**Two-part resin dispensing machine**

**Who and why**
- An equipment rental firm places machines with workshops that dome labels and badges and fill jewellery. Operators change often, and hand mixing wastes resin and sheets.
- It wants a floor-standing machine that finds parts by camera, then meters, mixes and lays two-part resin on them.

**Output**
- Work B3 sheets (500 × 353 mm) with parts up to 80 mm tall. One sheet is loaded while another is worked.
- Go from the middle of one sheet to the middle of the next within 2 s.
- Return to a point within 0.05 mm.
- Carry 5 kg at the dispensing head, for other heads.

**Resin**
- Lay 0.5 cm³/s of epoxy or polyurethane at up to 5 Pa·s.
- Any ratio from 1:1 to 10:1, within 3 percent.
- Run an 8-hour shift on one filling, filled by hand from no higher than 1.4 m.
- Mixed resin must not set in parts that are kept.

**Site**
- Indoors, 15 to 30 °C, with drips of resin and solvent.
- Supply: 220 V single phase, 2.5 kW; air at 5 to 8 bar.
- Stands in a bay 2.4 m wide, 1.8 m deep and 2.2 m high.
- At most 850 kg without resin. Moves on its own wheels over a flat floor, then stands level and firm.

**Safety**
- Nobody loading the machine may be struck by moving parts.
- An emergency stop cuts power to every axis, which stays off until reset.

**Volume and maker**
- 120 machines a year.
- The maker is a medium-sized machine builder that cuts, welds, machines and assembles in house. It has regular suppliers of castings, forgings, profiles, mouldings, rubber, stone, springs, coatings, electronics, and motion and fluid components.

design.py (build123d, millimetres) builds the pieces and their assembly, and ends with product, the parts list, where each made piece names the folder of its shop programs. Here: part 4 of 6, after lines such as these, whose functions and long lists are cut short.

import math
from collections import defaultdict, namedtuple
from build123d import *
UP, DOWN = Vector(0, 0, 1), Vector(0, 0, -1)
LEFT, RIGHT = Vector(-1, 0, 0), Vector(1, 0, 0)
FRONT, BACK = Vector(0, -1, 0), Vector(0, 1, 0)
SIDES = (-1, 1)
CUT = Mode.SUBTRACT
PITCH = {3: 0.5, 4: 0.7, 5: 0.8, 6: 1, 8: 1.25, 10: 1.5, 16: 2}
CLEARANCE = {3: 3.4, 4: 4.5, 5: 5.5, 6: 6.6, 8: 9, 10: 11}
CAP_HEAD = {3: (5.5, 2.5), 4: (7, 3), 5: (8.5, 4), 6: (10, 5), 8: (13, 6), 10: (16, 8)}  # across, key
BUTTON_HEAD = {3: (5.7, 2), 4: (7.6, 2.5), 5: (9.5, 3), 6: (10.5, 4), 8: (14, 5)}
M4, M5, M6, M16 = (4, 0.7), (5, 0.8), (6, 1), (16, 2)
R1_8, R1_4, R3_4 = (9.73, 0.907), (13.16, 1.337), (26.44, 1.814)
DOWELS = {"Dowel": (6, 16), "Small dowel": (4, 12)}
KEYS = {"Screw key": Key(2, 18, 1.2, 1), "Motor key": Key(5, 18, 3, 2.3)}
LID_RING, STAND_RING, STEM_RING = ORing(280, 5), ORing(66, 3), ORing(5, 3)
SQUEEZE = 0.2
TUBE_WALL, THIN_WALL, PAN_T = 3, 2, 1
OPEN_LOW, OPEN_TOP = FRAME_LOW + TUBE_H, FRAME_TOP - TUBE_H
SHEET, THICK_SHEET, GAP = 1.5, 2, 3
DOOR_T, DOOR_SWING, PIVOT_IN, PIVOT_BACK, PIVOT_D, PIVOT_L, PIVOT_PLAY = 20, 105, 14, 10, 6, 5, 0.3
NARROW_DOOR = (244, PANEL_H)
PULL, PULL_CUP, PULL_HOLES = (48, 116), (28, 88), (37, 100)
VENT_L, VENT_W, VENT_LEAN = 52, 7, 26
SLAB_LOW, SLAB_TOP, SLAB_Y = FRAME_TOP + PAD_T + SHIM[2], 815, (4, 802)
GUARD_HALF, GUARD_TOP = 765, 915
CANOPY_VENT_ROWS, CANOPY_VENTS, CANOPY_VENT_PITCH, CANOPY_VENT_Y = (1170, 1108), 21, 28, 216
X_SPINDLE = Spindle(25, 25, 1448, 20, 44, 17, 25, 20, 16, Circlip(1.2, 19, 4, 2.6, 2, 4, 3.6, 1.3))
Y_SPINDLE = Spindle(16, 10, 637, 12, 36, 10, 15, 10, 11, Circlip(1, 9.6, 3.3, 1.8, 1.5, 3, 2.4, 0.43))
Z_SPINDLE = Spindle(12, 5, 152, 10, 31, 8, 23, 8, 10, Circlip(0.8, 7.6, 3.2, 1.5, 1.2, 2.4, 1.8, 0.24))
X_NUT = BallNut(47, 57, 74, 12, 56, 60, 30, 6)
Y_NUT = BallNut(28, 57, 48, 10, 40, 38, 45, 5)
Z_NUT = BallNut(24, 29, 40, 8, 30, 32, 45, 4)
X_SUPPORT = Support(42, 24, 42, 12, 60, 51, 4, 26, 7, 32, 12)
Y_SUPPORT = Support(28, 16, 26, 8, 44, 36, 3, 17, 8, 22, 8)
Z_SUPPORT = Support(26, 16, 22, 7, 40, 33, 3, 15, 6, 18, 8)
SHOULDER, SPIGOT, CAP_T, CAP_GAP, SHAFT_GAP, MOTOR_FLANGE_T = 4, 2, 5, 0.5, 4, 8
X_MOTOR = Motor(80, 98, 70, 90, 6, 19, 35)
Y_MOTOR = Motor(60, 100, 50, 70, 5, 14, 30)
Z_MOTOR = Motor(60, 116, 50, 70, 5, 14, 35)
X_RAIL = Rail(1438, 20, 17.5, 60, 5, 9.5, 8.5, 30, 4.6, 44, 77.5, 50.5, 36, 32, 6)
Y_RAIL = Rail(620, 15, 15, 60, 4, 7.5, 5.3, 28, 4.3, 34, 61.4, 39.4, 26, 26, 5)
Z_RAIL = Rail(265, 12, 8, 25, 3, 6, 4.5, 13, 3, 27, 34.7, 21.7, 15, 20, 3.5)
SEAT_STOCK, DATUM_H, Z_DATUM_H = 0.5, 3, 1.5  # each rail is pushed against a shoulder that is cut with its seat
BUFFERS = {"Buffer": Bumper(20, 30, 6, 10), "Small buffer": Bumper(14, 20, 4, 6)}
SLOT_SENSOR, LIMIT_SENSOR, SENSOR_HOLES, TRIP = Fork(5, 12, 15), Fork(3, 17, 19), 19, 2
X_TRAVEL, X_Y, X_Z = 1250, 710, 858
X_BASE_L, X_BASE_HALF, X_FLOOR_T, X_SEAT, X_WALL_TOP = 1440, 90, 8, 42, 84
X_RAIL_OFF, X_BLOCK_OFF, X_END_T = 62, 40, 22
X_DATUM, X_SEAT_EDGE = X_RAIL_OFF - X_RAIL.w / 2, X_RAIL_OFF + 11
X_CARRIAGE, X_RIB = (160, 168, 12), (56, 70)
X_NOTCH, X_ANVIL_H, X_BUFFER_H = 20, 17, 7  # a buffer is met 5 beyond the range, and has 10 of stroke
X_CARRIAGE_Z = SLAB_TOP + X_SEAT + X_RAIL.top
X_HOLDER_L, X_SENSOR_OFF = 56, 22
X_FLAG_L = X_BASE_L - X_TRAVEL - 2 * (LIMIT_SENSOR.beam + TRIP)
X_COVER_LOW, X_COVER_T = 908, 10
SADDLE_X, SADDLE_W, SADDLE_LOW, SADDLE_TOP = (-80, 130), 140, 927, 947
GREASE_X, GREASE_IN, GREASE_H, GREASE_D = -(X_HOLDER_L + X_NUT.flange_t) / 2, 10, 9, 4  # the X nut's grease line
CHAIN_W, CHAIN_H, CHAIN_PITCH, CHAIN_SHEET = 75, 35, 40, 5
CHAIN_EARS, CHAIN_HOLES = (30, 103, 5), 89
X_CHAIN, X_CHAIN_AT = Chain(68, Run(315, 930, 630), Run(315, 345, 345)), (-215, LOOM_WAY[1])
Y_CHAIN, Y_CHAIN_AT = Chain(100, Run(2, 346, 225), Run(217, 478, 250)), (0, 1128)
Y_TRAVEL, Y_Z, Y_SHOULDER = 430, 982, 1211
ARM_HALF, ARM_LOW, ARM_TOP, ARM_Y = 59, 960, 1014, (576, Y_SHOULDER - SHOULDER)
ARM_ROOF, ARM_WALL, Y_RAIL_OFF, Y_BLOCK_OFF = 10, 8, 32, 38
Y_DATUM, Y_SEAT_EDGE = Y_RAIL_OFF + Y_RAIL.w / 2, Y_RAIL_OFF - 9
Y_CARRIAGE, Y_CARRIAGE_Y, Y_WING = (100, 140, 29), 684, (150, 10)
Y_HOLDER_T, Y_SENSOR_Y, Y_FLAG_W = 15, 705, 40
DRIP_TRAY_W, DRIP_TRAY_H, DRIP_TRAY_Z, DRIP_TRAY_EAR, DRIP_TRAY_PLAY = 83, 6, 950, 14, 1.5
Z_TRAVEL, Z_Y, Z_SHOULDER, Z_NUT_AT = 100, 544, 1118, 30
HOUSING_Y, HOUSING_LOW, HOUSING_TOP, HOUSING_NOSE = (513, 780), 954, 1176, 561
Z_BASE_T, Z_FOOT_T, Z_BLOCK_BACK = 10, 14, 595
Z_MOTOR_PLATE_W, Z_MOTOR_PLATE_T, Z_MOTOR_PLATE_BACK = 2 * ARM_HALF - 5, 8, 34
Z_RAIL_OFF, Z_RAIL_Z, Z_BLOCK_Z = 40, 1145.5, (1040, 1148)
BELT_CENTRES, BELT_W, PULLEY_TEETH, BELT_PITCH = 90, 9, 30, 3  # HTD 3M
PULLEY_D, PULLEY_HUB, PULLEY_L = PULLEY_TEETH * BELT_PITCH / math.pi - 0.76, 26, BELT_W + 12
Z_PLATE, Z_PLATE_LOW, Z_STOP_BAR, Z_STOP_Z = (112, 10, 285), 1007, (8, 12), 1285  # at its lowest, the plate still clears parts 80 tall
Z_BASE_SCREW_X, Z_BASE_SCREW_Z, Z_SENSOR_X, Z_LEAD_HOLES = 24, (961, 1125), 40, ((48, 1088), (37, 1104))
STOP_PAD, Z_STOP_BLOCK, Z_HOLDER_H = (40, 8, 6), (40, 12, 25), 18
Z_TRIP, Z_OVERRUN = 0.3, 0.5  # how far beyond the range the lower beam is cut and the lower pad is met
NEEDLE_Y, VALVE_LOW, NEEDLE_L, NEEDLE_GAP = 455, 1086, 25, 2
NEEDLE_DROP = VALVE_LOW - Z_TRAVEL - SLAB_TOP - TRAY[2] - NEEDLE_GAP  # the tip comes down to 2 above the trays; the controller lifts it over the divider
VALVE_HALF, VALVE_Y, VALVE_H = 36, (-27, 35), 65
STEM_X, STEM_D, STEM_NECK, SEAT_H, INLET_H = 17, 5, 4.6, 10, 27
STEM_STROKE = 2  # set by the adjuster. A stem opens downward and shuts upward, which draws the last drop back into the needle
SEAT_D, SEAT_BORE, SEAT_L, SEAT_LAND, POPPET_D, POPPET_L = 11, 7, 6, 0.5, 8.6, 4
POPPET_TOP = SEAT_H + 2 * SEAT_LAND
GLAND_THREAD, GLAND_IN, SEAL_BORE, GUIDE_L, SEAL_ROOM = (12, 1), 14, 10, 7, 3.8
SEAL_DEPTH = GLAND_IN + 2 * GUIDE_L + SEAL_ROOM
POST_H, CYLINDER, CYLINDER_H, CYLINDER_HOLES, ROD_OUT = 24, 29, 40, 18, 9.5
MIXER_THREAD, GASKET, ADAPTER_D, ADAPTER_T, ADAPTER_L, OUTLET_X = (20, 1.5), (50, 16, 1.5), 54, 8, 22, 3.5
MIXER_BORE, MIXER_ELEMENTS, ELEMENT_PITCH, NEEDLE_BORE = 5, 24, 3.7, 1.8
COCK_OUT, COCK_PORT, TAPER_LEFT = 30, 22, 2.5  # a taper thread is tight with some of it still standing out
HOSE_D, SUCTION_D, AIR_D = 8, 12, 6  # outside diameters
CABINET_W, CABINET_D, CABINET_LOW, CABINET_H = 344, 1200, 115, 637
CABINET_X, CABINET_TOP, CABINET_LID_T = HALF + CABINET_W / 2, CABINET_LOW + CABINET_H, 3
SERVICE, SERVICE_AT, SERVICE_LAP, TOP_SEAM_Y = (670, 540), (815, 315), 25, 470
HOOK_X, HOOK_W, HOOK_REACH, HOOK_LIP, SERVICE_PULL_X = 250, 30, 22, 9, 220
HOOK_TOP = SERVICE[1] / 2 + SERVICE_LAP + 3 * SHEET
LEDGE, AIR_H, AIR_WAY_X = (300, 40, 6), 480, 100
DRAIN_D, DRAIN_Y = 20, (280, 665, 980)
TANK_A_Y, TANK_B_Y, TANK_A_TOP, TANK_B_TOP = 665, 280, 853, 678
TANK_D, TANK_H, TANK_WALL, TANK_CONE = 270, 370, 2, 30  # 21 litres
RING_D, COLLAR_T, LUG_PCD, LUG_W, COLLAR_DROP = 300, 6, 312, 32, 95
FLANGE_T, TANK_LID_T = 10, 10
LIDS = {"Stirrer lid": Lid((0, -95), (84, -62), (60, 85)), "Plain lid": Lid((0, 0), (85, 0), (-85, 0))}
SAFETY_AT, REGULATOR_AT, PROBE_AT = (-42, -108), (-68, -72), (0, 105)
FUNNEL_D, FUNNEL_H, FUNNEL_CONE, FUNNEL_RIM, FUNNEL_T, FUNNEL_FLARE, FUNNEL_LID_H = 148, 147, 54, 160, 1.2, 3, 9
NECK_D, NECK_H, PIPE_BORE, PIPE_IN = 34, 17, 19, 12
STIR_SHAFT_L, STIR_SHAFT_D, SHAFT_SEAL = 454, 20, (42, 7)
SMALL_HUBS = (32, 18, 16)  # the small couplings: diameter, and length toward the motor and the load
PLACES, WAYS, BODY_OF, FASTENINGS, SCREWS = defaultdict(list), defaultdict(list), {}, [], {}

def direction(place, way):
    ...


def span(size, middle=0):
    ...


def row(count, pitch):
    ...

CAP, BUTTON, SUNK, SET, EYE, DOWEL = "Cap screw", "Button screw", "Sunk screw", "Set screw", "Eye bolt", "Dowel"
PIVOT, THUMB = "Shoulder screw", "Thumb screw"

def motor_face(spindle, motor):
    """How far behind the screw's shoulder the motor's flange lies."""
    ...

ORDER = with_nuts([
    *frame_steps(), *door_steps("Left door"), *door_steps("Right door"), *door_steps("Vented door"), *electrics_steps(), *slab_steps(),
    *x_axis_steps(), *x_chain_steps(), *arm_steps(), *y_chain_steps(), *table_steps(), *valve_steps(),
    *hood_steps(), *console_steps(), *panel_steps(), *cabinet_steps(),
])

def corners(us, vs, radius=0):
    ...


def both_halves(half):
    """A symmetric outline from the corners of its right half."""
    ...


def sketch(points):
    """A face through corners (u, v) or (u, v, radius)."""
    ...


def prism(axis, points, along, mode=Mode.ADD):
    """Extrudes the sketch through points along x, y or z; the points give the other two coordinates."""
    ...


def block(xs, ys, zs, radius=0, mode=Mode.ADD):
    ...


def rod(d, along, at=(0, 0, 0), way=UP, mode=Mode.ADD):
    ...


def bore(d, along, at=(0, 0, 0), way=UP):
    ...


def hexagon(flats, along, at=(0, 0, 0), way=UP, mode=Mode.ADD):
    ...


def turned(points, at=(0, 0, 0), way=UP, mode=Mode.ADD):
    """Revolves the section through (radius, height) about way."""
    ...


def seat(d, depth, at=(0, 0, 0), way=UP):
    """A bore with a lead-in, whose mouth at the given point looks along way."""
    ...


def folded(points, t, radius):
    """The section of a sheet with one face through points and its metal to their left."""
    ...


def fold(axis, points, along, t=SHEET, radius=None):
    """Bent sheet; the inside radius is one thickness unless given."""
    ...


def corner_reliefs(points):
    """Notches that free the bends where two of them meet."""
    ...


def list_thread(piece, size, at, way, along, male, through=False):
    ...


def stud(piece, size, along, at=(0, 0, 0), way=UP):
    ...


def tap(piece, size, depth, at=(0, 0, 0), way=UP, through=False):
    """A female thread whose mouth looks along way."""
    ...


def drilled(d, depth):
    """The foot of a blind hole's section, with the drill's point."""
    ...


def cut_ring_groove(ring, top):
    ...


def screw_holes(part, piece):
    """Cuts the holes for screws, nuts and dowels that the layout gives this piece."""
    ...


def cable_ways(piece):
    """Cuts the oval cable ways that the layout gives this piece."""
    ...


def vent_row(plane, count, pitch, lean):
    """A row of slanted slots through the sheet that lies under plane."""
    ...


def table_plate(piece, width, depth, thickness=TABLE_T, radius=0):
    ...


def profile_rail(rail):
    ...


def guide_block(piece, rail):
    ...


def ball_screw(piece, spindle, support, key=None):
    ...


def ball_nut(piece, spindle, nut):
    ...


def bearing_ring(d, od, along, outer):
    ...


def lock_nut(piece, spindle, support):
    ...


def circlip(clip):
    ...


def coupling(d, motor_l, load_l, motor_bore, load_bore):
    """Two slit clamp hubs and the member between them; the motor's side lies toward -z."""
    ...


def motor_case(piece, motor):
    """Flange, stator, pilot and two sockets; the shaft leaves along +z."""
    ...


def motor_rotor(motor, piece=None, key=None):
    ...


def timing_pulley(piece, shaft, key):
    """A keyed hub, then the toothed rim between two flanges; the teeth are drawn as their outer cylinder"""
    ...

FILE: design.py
def make_small_coupling():
    return coupling(*SMALL_HUBS, Y_MOTOR.shaft, Y_SPINDLE.end_d)


def make_screw_pulley():
    return timing_pulley("Screw pulley", Z_SPINDLE.end_d, KEYS["Screw key"])


def make_motor_pulley():
    return timing_pulley("Motor pulley", Z_MOTOR.shaft, KEYS["Motor key"])


def make_z_belt():
    with BuildPart() as belt:
        with BuildSketch():
            with Locations((0, BELT_CENTRES / 2)):
                SlotCenterToCenter(BELT_CENTRES, PULLEY_D + 2.6, rotation=90)
                SlotCenterToCenter(BELT_CENTRES, PULLEY_D, rotation=90, mode=CUT)
        extrude(amount=BELT_W)
    return belt.part


def buffer(piece):
    size = BUFFERS[piece]
    with BuildPart() as bumper:
        turned([(0, 0), (size.d / 2, 0), (size.d / 2, size.length, size.d / 7), (0, size.length)])
        stud(piece, (size.stud, PITCH[size.stud]), (0, -size.stud_l))
    return bumper.part


def make_buffer():
    return buffer("Buffer")


def make_small_buffer():
    return buffer("Small buffer")


def fork_sensor(piece, fork):
    with BuildPart() as sensor:
        block(span(26), span(14), (0, 3), 2)
        block(span(7), span(14), (3, fork.top))
        block(span(7), span(5), (fork.floor, fork.top), mode=CUT)
        screw_holes(sensor, piece)
    return sensor.part


def make_slot_sensor():
    return fork_sensor("Slot sensor", SLOT_SENSOR)


def make_limit_sensor():
    """Its deep slot leaves the flag room for the buffer's whole stroke."""
    return fork_sensor("Limit sensor", LIMIT_SENSOR)


def dowel_pin(d, length):
    with BuildPart() as pin:
        rod(d, (0, length))
        chamfer(pin.edges().filter_by(GeomType.CIRCLE), d / 10)
    return pin.part


def make_dowel():
    return dowel_pin(*DOWELS["Dowel"])


def make_small_dowel():
    return dowel_pin(*DOWELS["Small dowel"])


def make_grease_nipple():
    """DIN 71412 A."""
    with BuildPart() as nipple:
        stud("Grease nipple", M6, (-5.5, 0))
        chamfer(nipple.edges().group_by(Axis.Z)[0], 0.6)
        with BuildSketch():
            RegularPolygon(3.5, 6, major_radius=False, rotation=30)
        extrude(amount=3)
        turned([(0, 3), (3, 3), (2.45, 4.4), (2.45, 5.8), (3.25, 6.8), (3.25, 7.9), (1.6, 10.5), (0, 10.5)])
        bore(2, (10, 11))
        with Locations((0, 0, 9.6)):
            Sphere(0.9)
        bore(2.5, (-5.5, 3))
    return nipple.part


def make_tie_mount():
    """The leads in the Z housing are tied to it"""
    with BuildPart() as mount:
        block(span(10), (-14, 5), (-6, 0), 2)
        block(span(10), (-11, -6), (-2, 0), mode=CUT)
        screw_holes(mount, "Tie mount")
    return mount.part


def make_screw(style, d, length):
    """The head bears on z = 0 and the shank points down."""
    with BuildPart() as screw:
        rod(d, (-length, 0))
        if style == CAP:
            rod(CAP_HEAD[d][0], (0, d))
            hexagon(CAP_HEAD[d][1], (0.45 * d, d), mode=CUT)
        elif style == BUTTON:
            r = BUTTON_HEAD[d][0] / 2
            turned([(0, 0), (r, 0), (r, 0.1 * d), (0.8 * r, 0.36 * d), (0.45 * r, 0.55 * d), (0, 0.55 * d)])
            hexagon(BUTTON_HEAD[d][1], (0.15 * d, d), mode=CUT)
        elif style == SUNK:
            turned([(0, 0), (1.12 * d, 0), (0, -1.12 * d)])
            hexagon(BUTTON_HEAD[d][1], (-0.4 * d, 0), mode=CUT)
        elif style == SET:
            hexagon(d / 2, (-d / 2, 0), mode=CUT)
        elif style == PIVOT:
            rod(PIVOT_D, (-PIVOT_L, 0))
            rod(10, (0, 4.5))
            hexagon(3, (2, 4.5), mode=CUT)
            list_thread(f"{style} M{d}x{length}", (d, PITCH[d]), (0, 0, 0), UP, (-PIVOT_L, -length), True)
        elif style == THUMB:
            turned([(0, 0), (2 * d, 0, 0.5), (2 * d, 3.5, 0.5), (0, 3.5)])
            list_thread(f"{style} M{d}x{length}", (d, PITCH[d]), (0, 0, 0), UP, (0, -length), True)
        else:
            turned([(0, 0), (12, 0), (12, 5), (6, 10), (6, 19), (0, 19)])
            with Locations((0, 0, 34)):
                Torus(16, 3.5, rotation=(90, 0, 0))
            list_thread(f"{style} M{d}x{length}", (d, PITCH[d]), (0, 0, 0), UP, (0, -length), True)
    return screw.part


# ---------------------------------------------------------------- Machined parts of the axes


def thrust_seat(support):
    """Takes the angular-contact pair against a shoulder that touches its outer ring only."""
    seat(support.od, support.width + SPIGOT, (0, 0, -support.width - SPIGOT), DOWN)
    bore(support.od - 6, (0, SHOULDER))


def buffer_holes(piece, name, *numbers):
    """The tapped holes for the studs of these copies of a buffer."""
    d, depth = BUFFERS[name].stud, BUFFERS[name].stud_l + 1.5
    for place in (PLACES[piece][0].inverse() * PLACES[name][k - 1] for k in numbers):
        tap(piece, (d, PITCH[d]), depth, place.position, direction(place, UP))
        turned([(0, 0), ((d - PITCH[d]) / 2, 0), *drilled(d - PITCH[d], depth + 2)], place.position, direction(place, UP), CUT)


def bearing_cap(piece, support):
    """Its flange stands clear of the block, so that the screws' whole force goes through the spigot into the outer rings.
    Its rim centres the motor mount; rim and spigot have 0.05 of play."""
    inside, spigot, rim, back = support.od / 2 - 3, (support.od - 0.05) / 2, (support.cap_d - 0.05) / 2, -CAP_GAP - CAP_T
    with BuildPart() as cap:
        turned([(inside, back), (rim - 0.5, back), (rim, back + 0.5), (rim, -CAP_GAP), (spigot, -CAP_GAP), (spigot, SPIGOT - 0.4), (spigot - 0.4, SPIGOT), (inside, SPIGOT)])
        screw_holes(cap, piece)
    return cap.part


def bearing_spacer(spindle, support):
    with BuildPart() as spacer:
        turned(corners((spindle.journal / 2 + 0.05, support.spacer_d / 2), (-support.spacer_l, 0)))
        chamfer(spacer.edges().filter_by(GeomType.CIRCLE).group_by(SortBy.RADIUS)[-1], 0.3)
    return spacer.part


def motor_mount(piece, spindle, support, motor):
    length = motor_face(spindle, motor) - support.width - SPIGOT
    with BuildPart() as mount:
        block(span(motor.flange), span(motor.flange), (-length, 0), 4)
        seat(support.cap_d, length)
        seat(motor.pilot, 4, (0, 0, -length), DOWN)
        for z in span(motor.flange / 3, motor.shaft_l + SHAFT_GAP / 2 - length):  # for the key of the coupling's clamp screws
            bore(10, (0, motor.flange), (0, 0, z), BACK)
        screw_holes(mount, piece)
    return mount.part


def x_base_section(stock=0):
    """The extrusion's outline across the axis, with stock on its rail seats and on the shoulders inside them."""
    datum = X_DATUM + stock
    half = [(X_BASE_HALF, 0), (X_BASE_HALF, X_WALL_TOP), (X_BASE_HALF - 4, X_WALL_TOP), (X_BASE_HALF - 4, X_SEAT - 1), (X_SEAT_EDGE, X_SEAT - 1),
            (X_SEAT_EDGE, X_SEAT + stock), (datum, X_SEAT + stock), (datum, X_SEAT + DATUM_H), (44, X_SEAT + DATUM_H), (44, X_FLOOR_T)]
    return both_halves(half)


def x_base_voids():
    return [corners((s * 50, s * 76), (6, X_SEAT - 10)) for s in SIDES]


def make_x_base():
    with BuildPart() as base:
        prism("x", x_base_section(), span(X_BASE_L))
        for void in x_base_voids():
            prism("x", void, span(X_BASE_L), CUT)
        screw_holes(base, "X base")
    return base.part


def x_end_outline():
    """Closes the base, and rises in the middle to carry the cover."""
    low, wall, top = SLAB_TOP + 0.5 - X_Z, SLAB_TOP + X_WALL_TOP - X_Z, X_COVER_LOW - X_Z
    return both_halves([(X_BASE_HALF, low, 2), (X_BASE_HALF, wall, 2), (47, wall, 6.5), (47, top, 2)])


def make_x_bearing_block():
    with BuildPart() as end:
        prism("z", x_end_outline(), (-X_SUPPORT.width - SPIGOT, SHOULDER))
        thrust_seat(X_SUPPORT)
        buffer_holes("X bearing block", "Buffer", 1)
        screw_holes(end, "X bearing block")
    return end.part


def make_x_end_block():
    with BuildPart() as end:
        prism("z", x_end_outline(), (-SHOULDER, X_END_T - SHOULDER))
        seat(X_SUPPORT.tail_od, X_END_T, (0, 0, X_END_T - SHOULDER))
        buffer_holes("X end block", "Buffer", 2)
        screw_holes(end, "X end block")
    return end.part


def make_x_nut_holder():
    with BuildPart() as holder:
        block(span(X_NUT.flange_d + 2), (-X_NUT.flat / 2, X_CARRIAGE_Z - X_Z), (0, X_HOLDER_L), 2)
        seat(X_NUT.d + 0.5, X_HOLDER_L, way=DOWN)
        screw_holes(holder, "X nut holder")
    return holder.part

def make_x_carriage():
    """Its two ribs rise on either side of the cover; the notches take buffer and sensor, and a raised anvil meets each buffer."""
    length, width, t = X_CARRIAGE
    top, strike = SADDLE_LOW - X_CARRIAGE_Z, length / 2 - X_NOTCH
    with BuildPart() as carriage:
        block(span(length), span(width), (0, t), 3)
        for side in SIDES:
            block(span(length), (side * X_RIB[0], side * X_RIB[1]), (t, top))
            block(span(2 * X_NOTCH, side * length / 2), span(86), (0, t), 11, CUT)
            block((side * strike, side * (strike - 12)), span(BUFFERS["Buffer"].d, -X_SENSOR_OFF), (t, X_ANVIL_H))
        block(span(22, GREASE_X), (-X_RIB[1], -X_RIB[0]), (t, top), mode=CUT)  # the grease line passes the front rib, and goes down to the nut's flange
        bore(11, (0, t), (GREASE_X, -2, 0))
        screw_holes(carriage, "X carriage")
    return carriage.part


def make_x_flag():
    return table_plate("X flag", X_FLAG_L, 12, SHEET, 1)


def x_cover_section():
    """The outline of the hollow extrusion, and its three chambers."""
    width = 2 * (X_RIB[0] - 2)
    pitch = (width - THIN_WALL) / 3
    return corners(span(width), (0, X_COVER_T)), [corners(span(pitch - THIN_WALL, y), (THIN_WALL, X_COVER_T - THIN_WALL)) for y in row(3, pitch)]


def make_x_cover():
    """Spans the whole axis, clear of the carriage that runs under it. With the motor box off, it slides out over the motor."""
    (outline, chambers), length = x_cover_section(), X_BASE_L + 2 * X_END_T
    with BuildPart() as cover:
        prism("x", outline, span(length))
        for chamber in chambers:
            prism("x", chamber, span(length), CUT)
        screw_holes(cover, "X cover")
    return cover.part


def make_rear_guard():
    with BuildPart() as guard:
        fold("x", [(SHEET, 48), (SHEET, GUARD_TOP - SLAB_TOP), (X_RIB[1] + 3 - X_BASE_HALF, GUARD_TOP - SLAB_TOP)], span(X_BASE_L))
        screw_holes(guard, "Rear guard")
    return guard.part


def make_saddle():
    """A nipple in its front edge feeds the X nut's grease line"""
    nipple = (GREASE_X, -SADDLE_W / 2, GREASE_H)
    with BuildPart() as saddle:
        block(SADDLE_X, span(SADDLE_W), (0, SADDLE_TOP - SADDLE_LOW), 3)
        tap("Saddle", M6, 7.5, nipple, FRONT)
        turned([(0, 0), (2.5, 0), *drilled(5, GREASE_IN + GREASE_D)], nipple, FRONT, CUT)
        bore(GREASE_D, (0, GREASE_H), (GREASE_X, GREASE_IN - SADDLE_W / 2, 0))
        screw_holes(saddle, "Saddle")
    return saddle.part


def make_chain_bracket():
    with BuildPart() as bracket:
        fold("x", [(0, 30), (0, 0), (X_CHAIN_AT[1] + CHAIN_EARS[1] / 2 - X_Y - SADDLE_W / 2, 0)], span(40), CHAIN_SHEET)
        screw_holes(bracket, "Chain bracket")
    return bracket.part


def make_chain_post():
    top = ARM_TOP + 2 * Y_CHAIN.radius + CHAIN_H + CHAIN_SHEET - SADDLE_TOP
    with BuildPart() as post:
        fold("y", [(-42, 0), (0, 0), (0, top), (-SADDLE_X[1] - CHAIN_EARS[1] / 2, top)], span(70), CHAIN_SHEET)
        screw_holes(post, "Chain post")
    return post.part


def arm_section(stock=0):
    """A channel that opens downward, with two shouldered rail seats inside and two grooves in each flank."""
    low, inside, datum = ARM_LOW - ARM_TOP, ARM_HALF - ARM_WALL, Y_DATUM - stock
    half = [(Y_SEAT_EDGE, 1 - ARM_ROOF), (Y_SEAT_EDGE, -ARM_ROOF - stock), (datum, -ARM_ROOF - stock),
            (datum, -ARM_ROOF - DATUM_H), (inside, -ARM_ROOF - DATUM_H), (inside, low), (ARM_HALF, low)]
    for z in (low + 4, -18):
        half += [(ARM_HALF, z), (ARM_HALF - 2, z), (ARM_HALF - 2, z + 5), (ARM_HALF, z + 5)]
    return both_halves(half + [(ARM_HALF, 0)])


def make_arm():
    with BuildPart() as arm:
        prism("y", arm_section(), span(ARM_Y[1] - ARM_Y[0]))
        screw_holes(arm, "Arm")
    return arm.part


def make_y_carriage():
    width, length, height = Y_CARRIAGE
    with BuildPart() as carriage:
        block(span(Y_WING[0]), span(length), (0, Y_WING[1]), 3)
        block(span(width), span(length), (0, height))
        block(span(Y_NUT.d + 3), span(length), (Y_Z - SADDLE_TOP - Y_NUT.d / 2 - 2, height), mode=CUT)  # way for nut and screw
        block(span(DRIP_TRAY_W + 2 * DRIP_TRAY_PLAY), span(length), (0, DRIP_TRAY_Z + DRIP_TRAY_H - SADDLE_TOP), mode=CUT)  # way for the drip tray
        screw_holes(carriage, "Y carriage")
    return carriage.part


def make_y_nut_holder():
    low = DRIP_TRAY_Z + DRIP_TRAY_H + 1 - Y_Z
    with BuildPart() as holder:
        prism("z", both_halves([(Y_CARRIAGE[0] / 2, low, 2), (Y_CARRIAGE[0] / 2, -4, 2), (22, -4, 8), (22, Y_NUT.flat / 2, 2)]), (0, Y_HOLDER_T))
        seat(Y_NUT.d + 0.5, Y_HOLDER_T, way=DOWN)
        screw_holes(holder, "Y nut holder")
    return holder.part


def make_y_bearing_block():
    with BuildPart() as end:
        block(span(2 * ARM_HALF), (DRIP_TRAY_Z - Y_Z, ARM_TOP - Y_Z), (-Y_SUPPORT.width - SPIGOT, SHOULDER), 2)
        thrust_seat(Y_SUPPORT)
        buffer_holes("Y bearing block", "Small buffer", 1, 2)
        screw_holes(end, "Y bearing block")
    return end.part


def make_arm_end_plate():
    """Holds the Y screw's tail bearing, and is the back wall of the Z drive. A tongue under it carries the drip tray."""
    t, low, tongue = ARM_Y[0] - HOUSING_NOSE, HOUSING_LOW - Y_Z, DRIP_TRAY_W / 2 - 2
    with BuildPart() as plate:
        prism("y", both_halves([(tongue - 12, DRIP_TRAY_Z - Y_Z, 2), (tongue, low, 8), (ARM_HALF, low, 2), (ARM_HALF, Z_SHOULDER - SHOULDER - Y_Z, 2)]), (-t, 0))
        seat(Y_SUPPORT.tail_od, t, (0, -t, 0), FRONT)
        for x, z in Z_LEAD_HOLES:
            bore(5.5, (-t, 0), (x, 0, z - Y_Z), BACK)
        buffer_holes("Arm end plate", "Small buffer", 3, 4)
        screw_holes(plate, "Arm end plate")
    return plate.part


def make_drip_tray():
    """Shuts the arm from below, against grease and fingers. Unscrewed, it drops onto the saddle and pulls out forward"""
    half = (ARM_Y[1] - ARM_Y[0]) / 2
    with BuildPart() as tray:
        fold("y", both_halves([(DRIP_TRAY_W / 2, DRIP_TRAY_H - PAN_T), (DRIP_TRAY_W / 2, -PAN_T)])[::-1], span(2 * half - 2), PAN_T)
        block(span(40), (-half - DRIP_TRAY_EAR, half + Y_SUPPORT.width / 2 + DRIP_TRAY_EAR), (-PAN_T, 0), 3)
        screw_holes(tray, "Drip tray")
    return tray.part


def make_y_flag():
    top = Y_Z + THICK_SHEET / 2 - SADDLE_LOW
    with BuildPart() as flag:
        fold("y", [(-SADDLE_X[0] - ARM_HALF - 8, top), (-THICK_SHEET, top), (-THICK_SHEET, 2)], span(Y_FLAG_W), THICK_SHEET)
        screw_holes(flag, "Y flag")
    return flag.part


def make_z_bearing_block():
    with BuildPart() as head:
        block(span(2 * ARM_HALF), (Z_Y - Z_BLOCK_BACK, Z_Y - HOUSING_Y[0] - Z_BASE_T), (-Z_SUPPORT.width - SPIGOT, SHOULDER), 2)
        thrust_seat(Z_SUPPORT)
        screw_holes(head, "Z bearing block")
    return head.part


def make_z_foot_block():
    with BuildPart() as foot:
        block(span(2 * ARM_HALF), (HOUSING_Y[0] + Z_BASE_T - Z_Y, HOUSING_NOSE - Z_Y), (0, Z_FOOT_T), 2)
        seat(Z_SUPPORT.tail_od, Z_SUPPORT.tail_w + 2.3, (0, 0, Z_FOOT_T))  # the bearing may float by 0.3
        bore(Z_SUPPORT.tail_od - 4, (0, Z_FOOT_T))
        screw_holes(foot, "Z foot block")
    return foot.part


def make_z_nut_holder():
    with BuildPart() as holder:
        block(span(Z_NUT.flange_d), (-15.5, Z_Y - HOUSING_Y[0] + Z_RAIL.top), (0, Z_HOLDER_H), 2)
        seat(Z_NUT.d + 0.2, Z_NUT.length, way=DOWN)
        screw_holes(holder, "Z nut holder")
    return holder.part


def make_z_flag():
    """Its vane passes between the sensors' screws. It cuts the home beam in the last millimetre of the way up, and the lower one just beyond the range."""
    top = Z_NUT_AT - SHOULDER - SLOT_SENSOR.beam + 1
    low = HOUSING_LOW + Z_FOOT_T + SLOT_SENSOR.beam + Z_TRAVEL + Z_TRIP - Z_SHOULDER + Z_NUT_AT
    vane = span(10, Z_SENSOR_X - Z_NUT.flange_d / 2)
    with BuildPart() as flag:
        fold("z", [(vane[1], SHEET / 2), (0, SHEET / 2), (0, -20.5)], (0.5, top))
        block(vane, span(SHEET), (low, top))
        screw_holes(flag, "Z flag")
    return flag.part


def make_z_motor_plate():
    """Its slots let the belt be tightened."""
    front = Z_SUPPORT.cap_d / 2 + 4 - BELT_CENTRES
    with BuildPart() as plate:
        block(span(Z_MOTOR_PLATE_W), (front, Z_MOTOR_PLATE_BACK), (0, Z_MOTOR_PLATE_T), 4)
        seat(Z_MOTOR.pilot, Z_MOTOR_PLATE_T, way=DOWN)
        for side in SIDES:
            block(span(5.5, side * 26), span(10, Z_BLOCK_BACK - 12 - Z_Y - BELT_CENTRES), (0, Z_MOTOR_PLATE_T), 2.75, CUT)
        screw_holes(plate, "Z motor plate")
    return plate.part


def make_belt_guard():
    """With the motor plate, it shuts the belt off from the housing's hose openings"""
    top = HOUSING_TOP - 2 * SHEET - Z_SHOULDER - Z_SUPPORT.width - SPIGOT
    with BuildPart() as guard:
        prism("y", corners(span(Z_MOTOR_PLATE_W), (-2, top), 2), (0, SHEET))
        screw_holes(guard, "Belt guard")
    return guard.part


def make_z_base():
    nut_low = Z_SHOULDER - Z_NUT_AT - HOUSING_LOW
    with BuildPart() as base:
        prism("y", corners(span(2 * ARM_HALF), (0, HOUSING_TOP - HOUSING_LOW - 2), 3), (0, Z_BASE_T))
        prism("y", corners(span(Z_NUT.flange_d + 4), (nut_low - Z_TRAVEL - 9, nut_low + 28), 5), (0, Z_BASE_T), CUT)  # the nut holder runs here
        screw_holes(base, "Z base")
    return base.part


def make_z_plate():
    (w, t, h), datum = Z_PLATE, Z_RAIL_OFF + Z_RAIL.w / 2
    with BuildPart() as plate:
        prism("y", both_halves([(w / 2 - 12, 0), (w / 2, 12), (w / 2, h, 5)]), (-t, 0))
        for side in SIDES:
            block((side * datum, side * w / 2), (0, Z_DATUM_H), (12, Z_RAIL_Z - Z_PLATE_LOW + Z_RAIL.length / 2))
            bore(10, (-t, 0), (side * Z_BASE_SCREW_X, 0, Z_BASE_SCREW_Z[1] - Z_PLATE_LOW), BACK)  # a driver reaches the base's upper screws through these
        screw_holes(plate, "Z plate")
    return plate.part


def make_z_stop_bar():
    """Lands on the stop block's pad while the needle is still 1.5 above the trays."""
    with BuildPart() as bar:
        block(span(Z_PLATE[0] - 6), (0, Z_STOP_BAR[0]), span(Z_STOP_BAR[1]))
        screw_holes(bar, "Z stop bar")
    return bar.part


def make_z_stop_block():
    """Stands out from the Z base between the rails, under the stop bar"""
    w, t, h = Z_STOP_BLOCK
    with BuildPart() as stop:
        block(span(w), (-t, 0), (-h, 0))
        screw_holes(stop, "Z stop block")
    return stop.part


def make_stop_pad():
    """Rubber of 90 Shore A: one ends the head's way down, and one on the nut holder its way up"""
    return table_plate("Stop pad", *STOP_PAD, radius=1)


def make_z_cover_side():
    """Reaches down in front of the arm."""
    nose, length, low, step = HOUSING_NOSE - HOUSING_Y[0], HOUSING_Y[1] - HOUSING_Y[0], HOUSING_LOW - HOUSING_TOP, ARM_TOP + 3 - HOUSING_TOP
    with BuildPart() as cover:
        prism("x", [(0, low, 2), (nose, low, 2), (nose, step, 2), (length, step, 2), (length, 0, 2), (0, 0, 2)], span(SHEET))
        cable_ways("Z cover side")
        screw_holes(cover, "Z cover side")
    return cover.part


def make_z_cover_lid():
    """Its back is turned down as far as the hoses allow."""
    length = HOUSING_Y[1] - HOUSING_Y[0]
    with BuildPart() as lid:
        fold("y", both_halves([(ARM_HALF, -18), (ARM_HALF, 0)]), (Z_BASE_T + 1, length - 2 * SHEET))
        fold("x", [(length, -95), (length, 0), (Z_BASE_T + 1, 0)], span(2 * ARM_HALF - 4 * SHEET))
        corner_reliefs([(s * ARM_HALF, length, 0) for s in SIDES])
        screw_holes(lid, "Z cover lid")
    return lid.part


# ---------------------------------------------------------------- The drive train of each axis, in its size


def make_x_rail():
    return profile_rail(X_RAIL)


def make_x_guide_block():
    return guide_block("X guide block", X_RAIL)


def make_x_ball_screw():
    return ball_screw("X ball screw", X_SPINDLE, X_SUPPORT)


def make_x_ball_nut():
    return ball_nut("X ball nut", X_SPINDLE, X_NUT)


def make_x_thrust_outer_ring():
    return bearing_ring(X_SPINDLE.journal, X_SUPPORT.od, (-X_SUPPORT.width, 0), outer=True)


def make_x_thrust_inner_ring():
    return bearing_ring(X_SPINDLE.journal, X_SUPPORT.od, (-X_SUPPORT.width, 0), outer=False)


def make_x_tail_outer_ring():
    return bearing_ring(X_SPINDLE.tail_d, X_SUPPORT.tail_od, (0, X_SUPPORT.tail_w), outer=True)


def make_x_tail_inner_ring():
    return bearing_ring(X_SPINDLE.tail_d, X_SUPPORT.tail_od, (0, X_SUPPORT.tail_w), outer=False)


def make_x_bearing_cap():
    return bearing_cap("X bearing cap", X_SUPPORT)


def make_x_spacer():
    return bearing_spacer(X_SPINDLE, X_SUPPORT)


def make_x_lock_nut():
    return lock_nut("X lock nut", X_SPINDLE, X_SUPPORT)


def make_x_circlip():
    return circlip(X_SPINDLE.clip)


def make_x_motor_mount():
    return motor_mount("X motor mount", X_SPINDLE, X_SUPPORT, X_MOTOR)


def make_x_motor():
    return motor_case("X motor", X_MOTOR)


def make_x_rotor():
    return motor_rotor(X_MOTOR)


def make_y_rail():
    return profile_rail(Y_RAIL)


def make_y_guide_block():
    return guide_block("Y guide block", Y_RAIL)


def make_y_ball_screw():
    return ball_screw("Y ball screw", Y_SPINDLE, Y_SUPPORT)


def make_y_ball_nut():
    return ball_nut("Y ball nut", Y_SPINDLE, Y_NUT)


def make_y_thrust_outer_ring():
    return bearing_ring(Y_SPINDLE.journal, Y_SUPPORT.od, (-Y_SUPPORT.width, 0), outer=True)


def make_y_thrust_inner_ring():
    return bearing_ring(Y_SPINDLE.journal, Y_SUPPORT.od, (-Y_SUPPORT.width, 0), outer=False)


def make_y_tail_outer_ring():
    return bearing_ring(Y_SPINDLE.tail_d, Y_SUPPORT.tail_od, (0, Y_SUPPORT.tail_w), outer=True)


def make_y_tail_inner_ring():
    return bearing_ring(Y_SPINDLE.tail_d, Y_SUPPORT.tail_od, (0, Y_SUPPORT.tail_w), outer=False)


def make_y_bearing_cap():
    return bearing_cap("Y bearing cap", Y_SUPPORT)


def make_y_spacer():
    return bearing_spacer(Y_SPINDLE, Y_SUPPORT)


def make_y_lock_nut():
    return lock_nut("Y lock nut", Y_SPINDLE, Y_SUPPORT)


def make_y_circlip():
    return circlip(Y_SPINDLE.clip)


def make_y_motor_mount():
    return motor_mount("Y motor mount", Y_SPINDLE, Y_SUPPORT, Y_MOTOR)


def make_y_motor():
    return motor_case("Y motor", Y_MOTOR)


def make_y_rotor():
    return motor_rotor(Y_MOTOR)


def make_z_rail():
    return profile_rail(Z_RAIL)


def make_z_guide_block():
    return guide_block("Z guide block", Z_RAIL)


def make_z_ball_screw():
    return ball_screw("Z ball screw", Z_SPINDLE, Z_SUPPORT, "Screw key")


def make_z_ball_nut():
    return ball_nut("Z ball nut", Z_SPINDLE, Z_NUT)


def make_z_thrust_outer_ring():
    return bearing_ring(Z_SPINDLE.journal, Z_SUPPORT.od, (-Z_SUPPORT.width, 0), outer=True)


def make_z_thrust_inner_ring():
    return bearing_ring(Z_SPINDLE.journal, Z_SUPPORT.od, (-Z_SUPPORT.width, 0), outer=False)


def make_z_tail_outer_ring():
    return bearing_ring(Z_SPINDLE.tail_d, Z_SUPPORT.tail_od, (0, Z_SUPPORT.tail_w), outer=True)


def make_z_tail_inner_ring():
    return bearing_ring(Z_SPINDLE.tail_d, Z_SUPPORT.tail_od, (0, Z_SUPPORT.tail_w), outer=False)


def make_z_bearing_cap():
    return bearing_cap("Z bearing cap", Z_SUPPORT)


def make_z_spacer():
    return bearing_spacer(Z_SPINDLE, Z_SUPPORT)


def make_z_lock_nut():
    return lock_nut("Z lock nut", Z_SPINDLE, Z_SUPPORT)


def make_z_circlip():
    return circlip(Z_SPINDLE.clip)


def make_z_motor():
    return motor_case("Z motor", Z_MOTOR)


def make_z_rotor():
    return motor_rotor(Z_MOTOR, "Z rotor", "Motor key")


# ---------------------------------------------------------------- Twin valve


def make_valve_block():
    """Each component has its own inlet, chamber, seat and outlet groove."""
    recess, run_out = (1 - SQUEEZE) * GASKET[2], 2
    with BuildPart() as valve:
        block(span(2 * VALVE_HALF), VALVE_Y, (0, VALVE_H), 2)
        block(span(GASKET[0] + 1.6), span(GASKET[1] + 2), (0, recess), 5, CUT)
        for side in SIDES:
            top, port = (side * STEM_X, 0, VALVE_H), (side * VALVE_HALF, 0, INLET_H)
            bore(GLAND_THREAD[0] + 0.5, (-run_out, 0), top)
            tap("Valve block", GLAND_THREAD, GLAND_IN + 1.5 - run_out, Vector(top) + DOWN * run_out)
            bore(GLAND_THREAD[0] - GLAND_THREAD[1], (-GLAND_IN - 3.5, 0), top)
            bore(SEAL_BORE, (-SEAL_DEPTH, 0), top)
            bore(8, (SEAT_H - VALVE_H, 0), top)
            bore(SEAT_D, (-VALVE_H, SEAT_H + SEAT_L - VALVE_H), top)
            tap("Valve block", R1_4, 10, port, RIGHT * side)
            bore(11.8, (-12.5, 0), port, RIGHT * side)
            bore(5, (STEM_X - VALVE_HALF, 0), port, RIGHT * side)
            block((side * (OUTLET_X - 2), side * (STEM_X + 2)), span(4), (0, recess + 2.5), 2, CUT)
        screw_holes(valve, "Valve block")
    return valve.part


def make_valve_seat():
    """Pressed into the block against a shoulder; the poppet shuts on the bevel at its lower end. It is drawn out with a hook when worn"""
    inside, outside = SEAT_BORE / 2, (SEAT_D + 0.03) / 2
    with BuildPart() as ring:
        turned([(inside + SEAT_LAND, 0), (outside, 0), (outside, SEAT_L - 0.4), (outside - 0.4, SEAT_L), (inside, SEAT_L), (inside, SEAT_LAND)])
    return ring.part


def make_poppet():
    """A soft cone that finds the seat's middle on the play of its screw. It is the wearing part, changed from below"""
    top, rim = SEAT_BORE / 2 - SEAT_LAND, POPPET_D / 2
    with BuildPart() as poppet:
        turned([(0, 0), (top, 0), (rim, top - rim), (rim, -POPPET_L), (0, -POPPET_L)])
        screw_holes(poppet, "Poppet")
    return poppet.part


def make_valve_stem():
    """Its neck passes the seat and carries the poppet, whose top is the origin."""
    shoulder, neck = VALVE_H + POST_H - ROD_OUT - POPPET_TOP, SEAT_L + STEM_STROKE
    with BuildPart() as stem:
        turned([(0, 0), (STEM_NECK / 2, 0), (STEM_NECK / 2, neck), (STEM_D / 2, neck + 1), (STEM_D / 2, shoulder), (0, shoulder)])
        rod(M4[0], (shoulder, shoulder + 1.5))
        stud("Valve stem", M4, (shoulder + 8, shoulder + 1.5))
        chamfer(stem.edges().sort_by(Axis.Z)[-1], 0.5)
        screw_holes(stem, "Valve stem")
    return stem.part


def o_ring(ring):
    with BuildPart() as seal:
        Torus((ring.bore + ring.cord) / 2, ring.cord / 2)
    return seal.part


def make_stem_ring():
    return o_ring(STEM_RING)


def make_stem_guide():
    """Two of these guide each stem, with its O-ring between them."""
    with BuildPart() as guide:
        turned(corners((STEM_D / 2 + 0.1, SEAL_BORE / 2 - 0.05), (0, GUIDE_L)))
        chamfer(guide.edges().filter_by(GeomType.CIRCLE).group_by(SortBy.RADIUS)[-1], 0.3)
    return guide.part


def make_gland():
    """Its head is tightened onto the block."""
    with BuildPart() as gland:
        stud("Gland", GLAND_THREAD, (-GLAND_IN, -1.6))
        rod(GLAND_THREAD[0], (-1.6, 0))
        rod(16, (0, 6))
        rims = gland.edges().filter_by(GeomType.CIRCLE).sort_by(Axis.Z)
        chamfer([rims[0], rims[-1]], 0.6)
        bore(STEM_D + 0.5, (-GLAND_IN, 6))
        for way in (FRONT, BACK):  # for a pin spanner
            turned([(0, 0), (1.25, 0), *drilled(2.5, 3)], way * 8 + UP * 3, way, CUT)
    return gland.part


def make_cylinder_post():
    with BuildPart() as post:
        turned(corners((CLEARANCE[3] / 2, 4), (0, POST_H)))
        chamfer(post.edges().filter_by(GeomType.CIRCLE).group_by(SortBy.RADIUS)[-1], 0.3)
    return post.part


def make_air_cylinder():
    with BuildPart() as cylinder:
        block(span(CYLINDER), span(CYLINDER), (0, CYLINDER_H), 3)
        for side in SIDES:  # grooves for piston sensors
            block(span(4, side * CYLINDER / 2), span(4), (0, CYLINDER_H), mode=CUT)
        bore(8.1, (0, CYLINDER_H))
        bore(16, (12, 27))
        for z in (8, CYLINDER_H - 8):
            tap("Air cylinder", M5, 5, (0, -CYLINDER / 2, z), FRONT)
        screw_holes(cylinder, "Air cylinder")
    return cylinder.part


def make_piston_rod():
    """A through rod. The adjuster on top, under its lock nut, lands on the cylinder and so ends the opening stroke.
    The poppet seats 1 before the piston would, so that the air presses it shut."""
    with BuildPart() as piston:
        rod(8, (-ROD_OUT, CYLINDER_H + 47))
        rod(15.9, (16, 26))
        turned([(0, STEM_STROKE), (9, STEM_STROKE), (9, 32, 2), (0, 32)], (0, 0, CYLINDER_H))
        hexagon(13, (CYLINDER_H + 32, CYLINDER_H + 39))
        bore(4.2, (-ROD_OUT, 2.5 - ROD_OUT))
        tap("Piston rod", M4, 8, (0, 0, 2.5 - ROD_OUT), DOWN)
    return piston.part


def make_air_elbow():
    with BuildPart() as elbow:
        stud("Air elbow", M5, (0, -4))
        hexagon(8, (0, 4))
        rod(9, (4, 16))
        rod(8, (0, 15), (0, 0, 11), RIGHT)
        bore(2, (-4, 11))
        bore(4, (-1, 15), (0, 0, 11), RIGHT)
    return elbow.part


def make_inlet_cock():
    """Three-way cock, set to pass resin from its lower port; half a turn opens the upper one, for solvent."""
    centre = (0, 0, COCK_OUT)
    with BuildPart() as cock:
        stud("Inlet cock", R1_4, (0, -8))
        rod(13, (0, COCK_OUT))
        hexagon(17, (TAPER_LEFT, TAPER_LEFT + 7))
        block(span(24), span(24), span(24, COCK_OUT), 4)
        rod(16, span(2 * COCK_PORT), centre, BACK)
        rod(12, (COCK_OUT, COCK_OUT + 24))
        bore(7.1, (COCK_OUT + 10, COCK_OUT + 24))
        for way in (FRONT, BACK):
            tap("Inlet cock", R1_8, 8, Vector(centre) + way * COCK_PORT, way)
        bore(5, (-8, COCK_OUT))
        bore(6, (-4, COCK_PORT), centre, FRONT)
    return cock.part


def make_inlet_handle():
    with BuildPart() as handle:
        prism("z", both_halves([(5, -31, 3), (11, 0, 10), (5, 31, 3)]), (COCK_OUT + 24, COCK_OUT + 42))
        rod(7, (COCK_OUT + 10, COCK_OUT + 24))
    return handle.part


def make_hose_elbow():
    branch = (0, 0, 13)
    with BuildPart() as elbow:
        stud("Hose elbow", R1_8, (0, -7))
        rod(9.5, (0, TAPER_LEFT))
        hexagon(14, (TAPER_LEFT, 6))
        turned([(0, 6), (6.5, 6), (6.5, 21, 3), (0, 21)])
        rod(11, (0, 12), branch, RIGHT)
        hexagon(14, (11, 23), branch, RIGHT)
        bore(5, (-7, 13))
        bore(HOSE_D - 2, (-3.5, 23), branch, RIGHT)
        bore(HOSE_D, (10, 23), branch, RIGHT)
    return elbow.part


def make_outlet_gasket():
    """Lies in a recess that squeezes it by a fifth when the adapter meets the block."""
    length, width, t = GASKET
    with BuildPart() as gasket:
        block(span(length), span(width), (0, t), width / 2)
        for side in SIDES:
            bore(3.5, (0, t), (side * OUTLET_X, 0, 0))
    return gasket.part


def make_mixer_adapter():
    """Keeps the components apart until they are inside the mixer's bell."""
    with BuildPart() as adapter:
        rod(ADAPTER_D, (-ADAPTER_T, 0))
        rod(MIXER_THREAD[0], (-ADAPTER_T - 3, -ADAPTER_T))
        stud("Mixer adapter", MIXER_THREAD, (-ADAPTER_L, -ADAPTER_T - 3))
        chamfer(adapter.edges().sort_by(Axis.Z)[0], 1)
        for side in SIDES:
            bore(3, (-ADAPTER_L, 0), (side * OUTLET_X, 0, 0))
        screw_holes(adapter, "Mixer adapter")
    return adapter.part


def make_mixer_nut():
    """Knurled; it draws the mixer's 17 mm bell against the adapter."""
    with BuildPart() as nut:
        turned([(7.25, -6), (12.5, -6), (13, -5.5), (13, 9.5), (12.5, 10), (9.25, 10), (9.25, -4), (7.25, -4)])
        tap("Mixer nut", MIXER_THREAD, 11.5, (0, 0, 10))
    return nut.part


def make_mixing_tube():
    tip, r = ADAPTER_L + NEEDLE_L + 4 - NEEDLE_DROP, MIXER_BORE / 2
    with BuildPart() as tube:
        turned([(6, 0), (8.5, 0), (8.5, -4), (7, -4), (7, -7), (r + 1.5, -12), (r + 1.5, tip + 8), (2, tip + 6), (2, tip), (1, tip), (1, tip + 6.5), (r, tip + 8.5), (r, -11), (6, -5)])
        for k in range(MIXER_ELEMENTS):  # each is square to the last, and drawn flat
            with Locations(Pos(0, 0, -14 - ELEMENT_PITCH * k) * Rot(0, 0, 90 * k + 45)):
                Box(MIXER_BORE + 0.6, 0.6, ELEMENT_PITCH - 0.2)
    return tube.part


def make_needle():
    r = NEEDLE_BORE / 2
    with BuildPart() as needle:
        turned([(r, -NEEDLE_L), (r + 0.3, -NEEDLE_L), (r + 0.3, 0), (3, 2), (3.5, 9), (2, 9), (2, 4), (r, 4)], (0, 0, NEEDLE_L))  # Luer hub
    return needle.part


# ---------------------------------------------------------------- Side cabinet, tanks and pumps


def make_cabinet_floor():
    """A leak runs out by the drains, and never rises to the pump motors"""
    with BuildPart() as floor:
        block(span(CABINET_W - 2 * SHEET), (SHEET, CABINET_D - SHEET), (0, CABINET_LID_T))
        for y in DRAIN_Y:
            bore(DRAIN_D, (0, CABINET_LID_T), (0, y, 0))
        screw_holes(floor, "Cabinet floor")
    return floor.part


def cabinet_wall(piece, side):
    top, sill = CABINET_H - CABINET_LID_T, SERVICE_AT[1] + HOOK_TOP - 2 * SHEET
    with BuildPart() as wall:
        fold("y", [(0, 0), (0, top), (-side * 18, top)][::side], (SHEET, CABINET_D - SHEET))
        if side < 0:
            cable_ways(piece)
        else:
            prism("x", corners(span(SERVICE[0], SERVICE_AT[0]), span(SERVICE[1], SERVICE_AT[1]), 20), (-SHEET, 0), CUT)
            for y in span(2 * HOOK_X, SERVICE_AT[0]):  # the service cover hangs in these
                prism("x", corners(span(HOOK_W + 1, y), (sill, sill + HOOK_LIP + 3 * SHEET)), (-SHEET, 0), CUT)
        screw_holes(wall, piece)
    return wall.part


def make_cabinet_inner_wall():
    return cabinet_wall("Cabinet inner wall", -1)


def make_cabinet_outer_wall():
    return cabinet_wall("Cabinet outer wall", 1)


def make_cabinet_front():
    with BuildPart() as front:
        block(span(CABINET_W), (0, SHEET), (0, CABINET_H))
        block(span(NARROW_DOOR[0] + 2 * GAP), (0, SHEET), (OPEN_LOW - CABINET_LOW, OPEN_TOP - CABINET_LOW), mode=CUT)
    return front.part


def door_ledge(piece):
    with BuildPart() as ledge:
        block(span(LEDGE[0]), (0, LEDGE[1]), (0, LEDGE[2]))
        screw_holes(ledge, piece)
    return ledge.part


def make_lower_ledge():
    return door_ledge("Lower ledge")


def make_upper_ledge():
    return door_ledge("Upper ledge")


def make_cabinet_back():
    with BuildPart() as back:
        block(span(CABINET_W), (0, CABINET_H), (-SHEET, 0))
        cable_ways("Cabinet back")
        screw_holes(back, "Cabinet back")
    return back.part


def make_cabinet_top():
    with BuildPart() as top:
        block(span(CABINET_W), (TOP_SEAM_Y + 0.5, CABINET_D - SHEET - 0.5), (0, CABINET_LID_T))
        bore(TANK_D + 8, (0, CABINET_LID_T), (0, TANK_A_Y, 0))
        cable_ways("Cabinet top")
        screw_holes(top, "Cabinet top")
    return top.part


def hatch_half(piece, ys):
    """The front of the top parts along the three pipes that rise from tank B, so that each half comes off by its screws alone"""
    with BuildPart() as hatch:
        block(span(CABINET_W), ys, (0, CABINET_LID_T))
        for (x, _), d in zip(LIDS["Plain lid"], (44, 24, 24)):
            bore(d, (0, CABINET_LID_T), (x, TANK_B_Y, 0))
        screw_holes(hatch, piece)
    return hatch.part


def make_cabinet_hatch():
    return hatch_half("Cabinet hatch", (SHEET + 0.5, TANK_B_Y))


def make_rear_hatch():
    return hatch_half("Rear hatch", (TANK_B_Y + 0.5, TOP_SEAM_Y))


def make_service_cover():
    """Hangs by two hooks, and lifts off by its pulls for the solvent tank, the pumps and the outlet of tank A; its slots air the cabinet"""
    hook = [(SERVICE[1] / 2, 0), (HOOK_TOP - SHEET, 0), (HOOK_TOP - SHEET, -HOOK_REACH), (HOOK_TOP - HOOK_LIP, -HOOK_REACH)]
    with BuildPart() as cover:
        block(span(SERVICE[0] + 2 * SERVICE_LAP), span(SERVICE[1] + 2 * SERVICE_LAP), (0, SHEET), 8)
        for side in SIDES:
            fold("x", hook, span(HOOK_W, side * HOOK_X))
            block(span(PULL_CUP[1] + 1, side * SERVICE_PULL_X), span(PULL_CUP[0] + 1), (0, SHEET), 6, CUT)
            vent_row(Pos(0, side * (SERVICE[1] / 2 - 60), SHEET), CANOPY_VENTS, CANOPY_VENT_PITCH, side * VENT_LEAN)
        screw_holes(cover, "Service cover")
    return cover.part


def make_tank_shelf():
    with BuildPart() as shelf:
        fold("x", both_halves([(170, -30), (170, 0)]), span(CABINET_W - 2 * SHEET), CABINET_LID_T)
        bore(TANK_D + 8, (-CABINET_LID_T, 0))
        screw_holes(shelf, "Tank shelf")
    return shelf.part


def make_tank_shell():
    with BuildPart() as shell:
        turned(corners((TANK_D / 2 - TANK_WALL, TANK_D / 2), (-TANK_H, 0)))
    return shell.part


def tank_bottom_line():
    """The outer face of the spun cone, from the outlet to the shell."""
    return [(PIPE_BORE / 2, 0), (25, 0), (TANK_D / 2, TANK_CONE - 12), (TANK_D / 2, TANK_CONE)]


def make_tank_bottom():
    with BuildPart() as cone:
        turned(folded(tank_bottom_line(), TANK_WALL, 3 * TANK_WALL))
    return cone.part


def funnel_line():
    """The outer face of the spun funnel, from the neck to its flared rim."""
    return [(PIPE_BORE / 2, 0), (NECK_D / 2 + 1, 0), (FUNNEL_D / 2, FUNNEL_CONE), (FUNNEL_D / 2, FUNNEL_H - FUNNEL_FLARE), (FUNNEL_RIM / 2, FUNNEL_H)]


def make_funnel():
    with BuildPart() as funnel:
        turned(folded(funnel_line(), FUNNEL_T, 3 * FUNNEL_T))
    return funnel.part


def funnel_lid_line():
    """The underside of the spun lid, from its vent to the brim that lies on the funnel."""
    return [(2, 0), (FUNNEL_D / 2 - 8, 0), (FUNNEL_D / 2 - 3, FUNNEL_LID_H), (FUNNEL_RIM / 2 + 1, FUNNEL_LID_H)]


def make_funnel_lid():
    with BuildPart() as lid:
        turned(folded(funnel_lid_line(), FUNNEL_T, 3 * FUNNEL_T))
    return lid.part


def lugged_disc(along):
    """The outline of lid, flange and collar: a disc with four lugs."""
    rod(RING_D, along)
    for turn in (45, 135):
        lugs = Pos(0, 0, along[0]) * Rot(0, 0, turn) * sketch(corners(span(LUG_PCD + LUG_W), span(LUG_W), LUG_W / 2))
        extrude(lugs, amount=along[1] - along[0], dir=UP)


def make_tank_collar():
    """The tank hangs by it."""
    with BuildPart() as collar:
        lugged_disc((-COLLAR_T, 0))
        bore(TANK_D + 0.4, (-COLLAR_T, 0))
        screw_holes(collar, "Tank collar")
    return collar.part

def make_tank_flange():
    with BuildPart() as flange:
        lugged_disc((-FLANGE_T, 0))
        bore(TANK_D + 0.4, (-FLANGE_T, 0))
        cut_ring_groove(LID_RING, 0)
        screw_holes(flange, "Tank flange")
    return flange.part


def make_lid_ring():
    return o_ring(LID_RING)


def make_stand_ring():
    return o_ring(STAND_RING)


def lid_plate(piece, *more):
    fill, *ports = LIDS[piece]
    lugged_disc((0, TANK_LID_T))
    tap(piece, R3_4, TANK_LID_T, (*fill, TANK_LID_T), through=True)
    for at in (PROBE_AT, SAFETY_AT, *ports, *more):
        tap(piece, R1_4, TANK_LID_T, (*at, TANK_LID_T), through=True)


def make_plain_lid():
    with BuildPart() as lid:
        lid_plate("Plain lid")
        screw_holes(lid, "Plain lid")
    return lid.part


def make_stirrer_lid():
    with BuildPart() as lid:
        lid_plate("Stirrer lid", REGULATOR_AT)
        bore(STIR_SHAFT_D + 2, (0, TANK_LID_T))
        cut_ring_groove(STAND_RING, TANK_LID_T)  # round the stand's screws, so that their holes don't vent the tank
        screw_holes(lid, "Stirrer lid")
    return lid.part


def make_shaft_seal():
    """Its open side faces the tank's pressure."""
    shaft, bore_r, w = STIR_SHAFT_D / 2, SHAFT_SEAL[0] / 2, SHAFT_SEAL[1]
    with BuildPart() as seal:
        turned([(shaft, 1), (shaft + 2, 1), (shaft + 2, w - 2), (bore_r - 2, w - 2), (bore_r - 2, 0), (bore_r, 0), (bore_r, w), (shaft + 1, w), (shaft, 2)])
    return seal.part
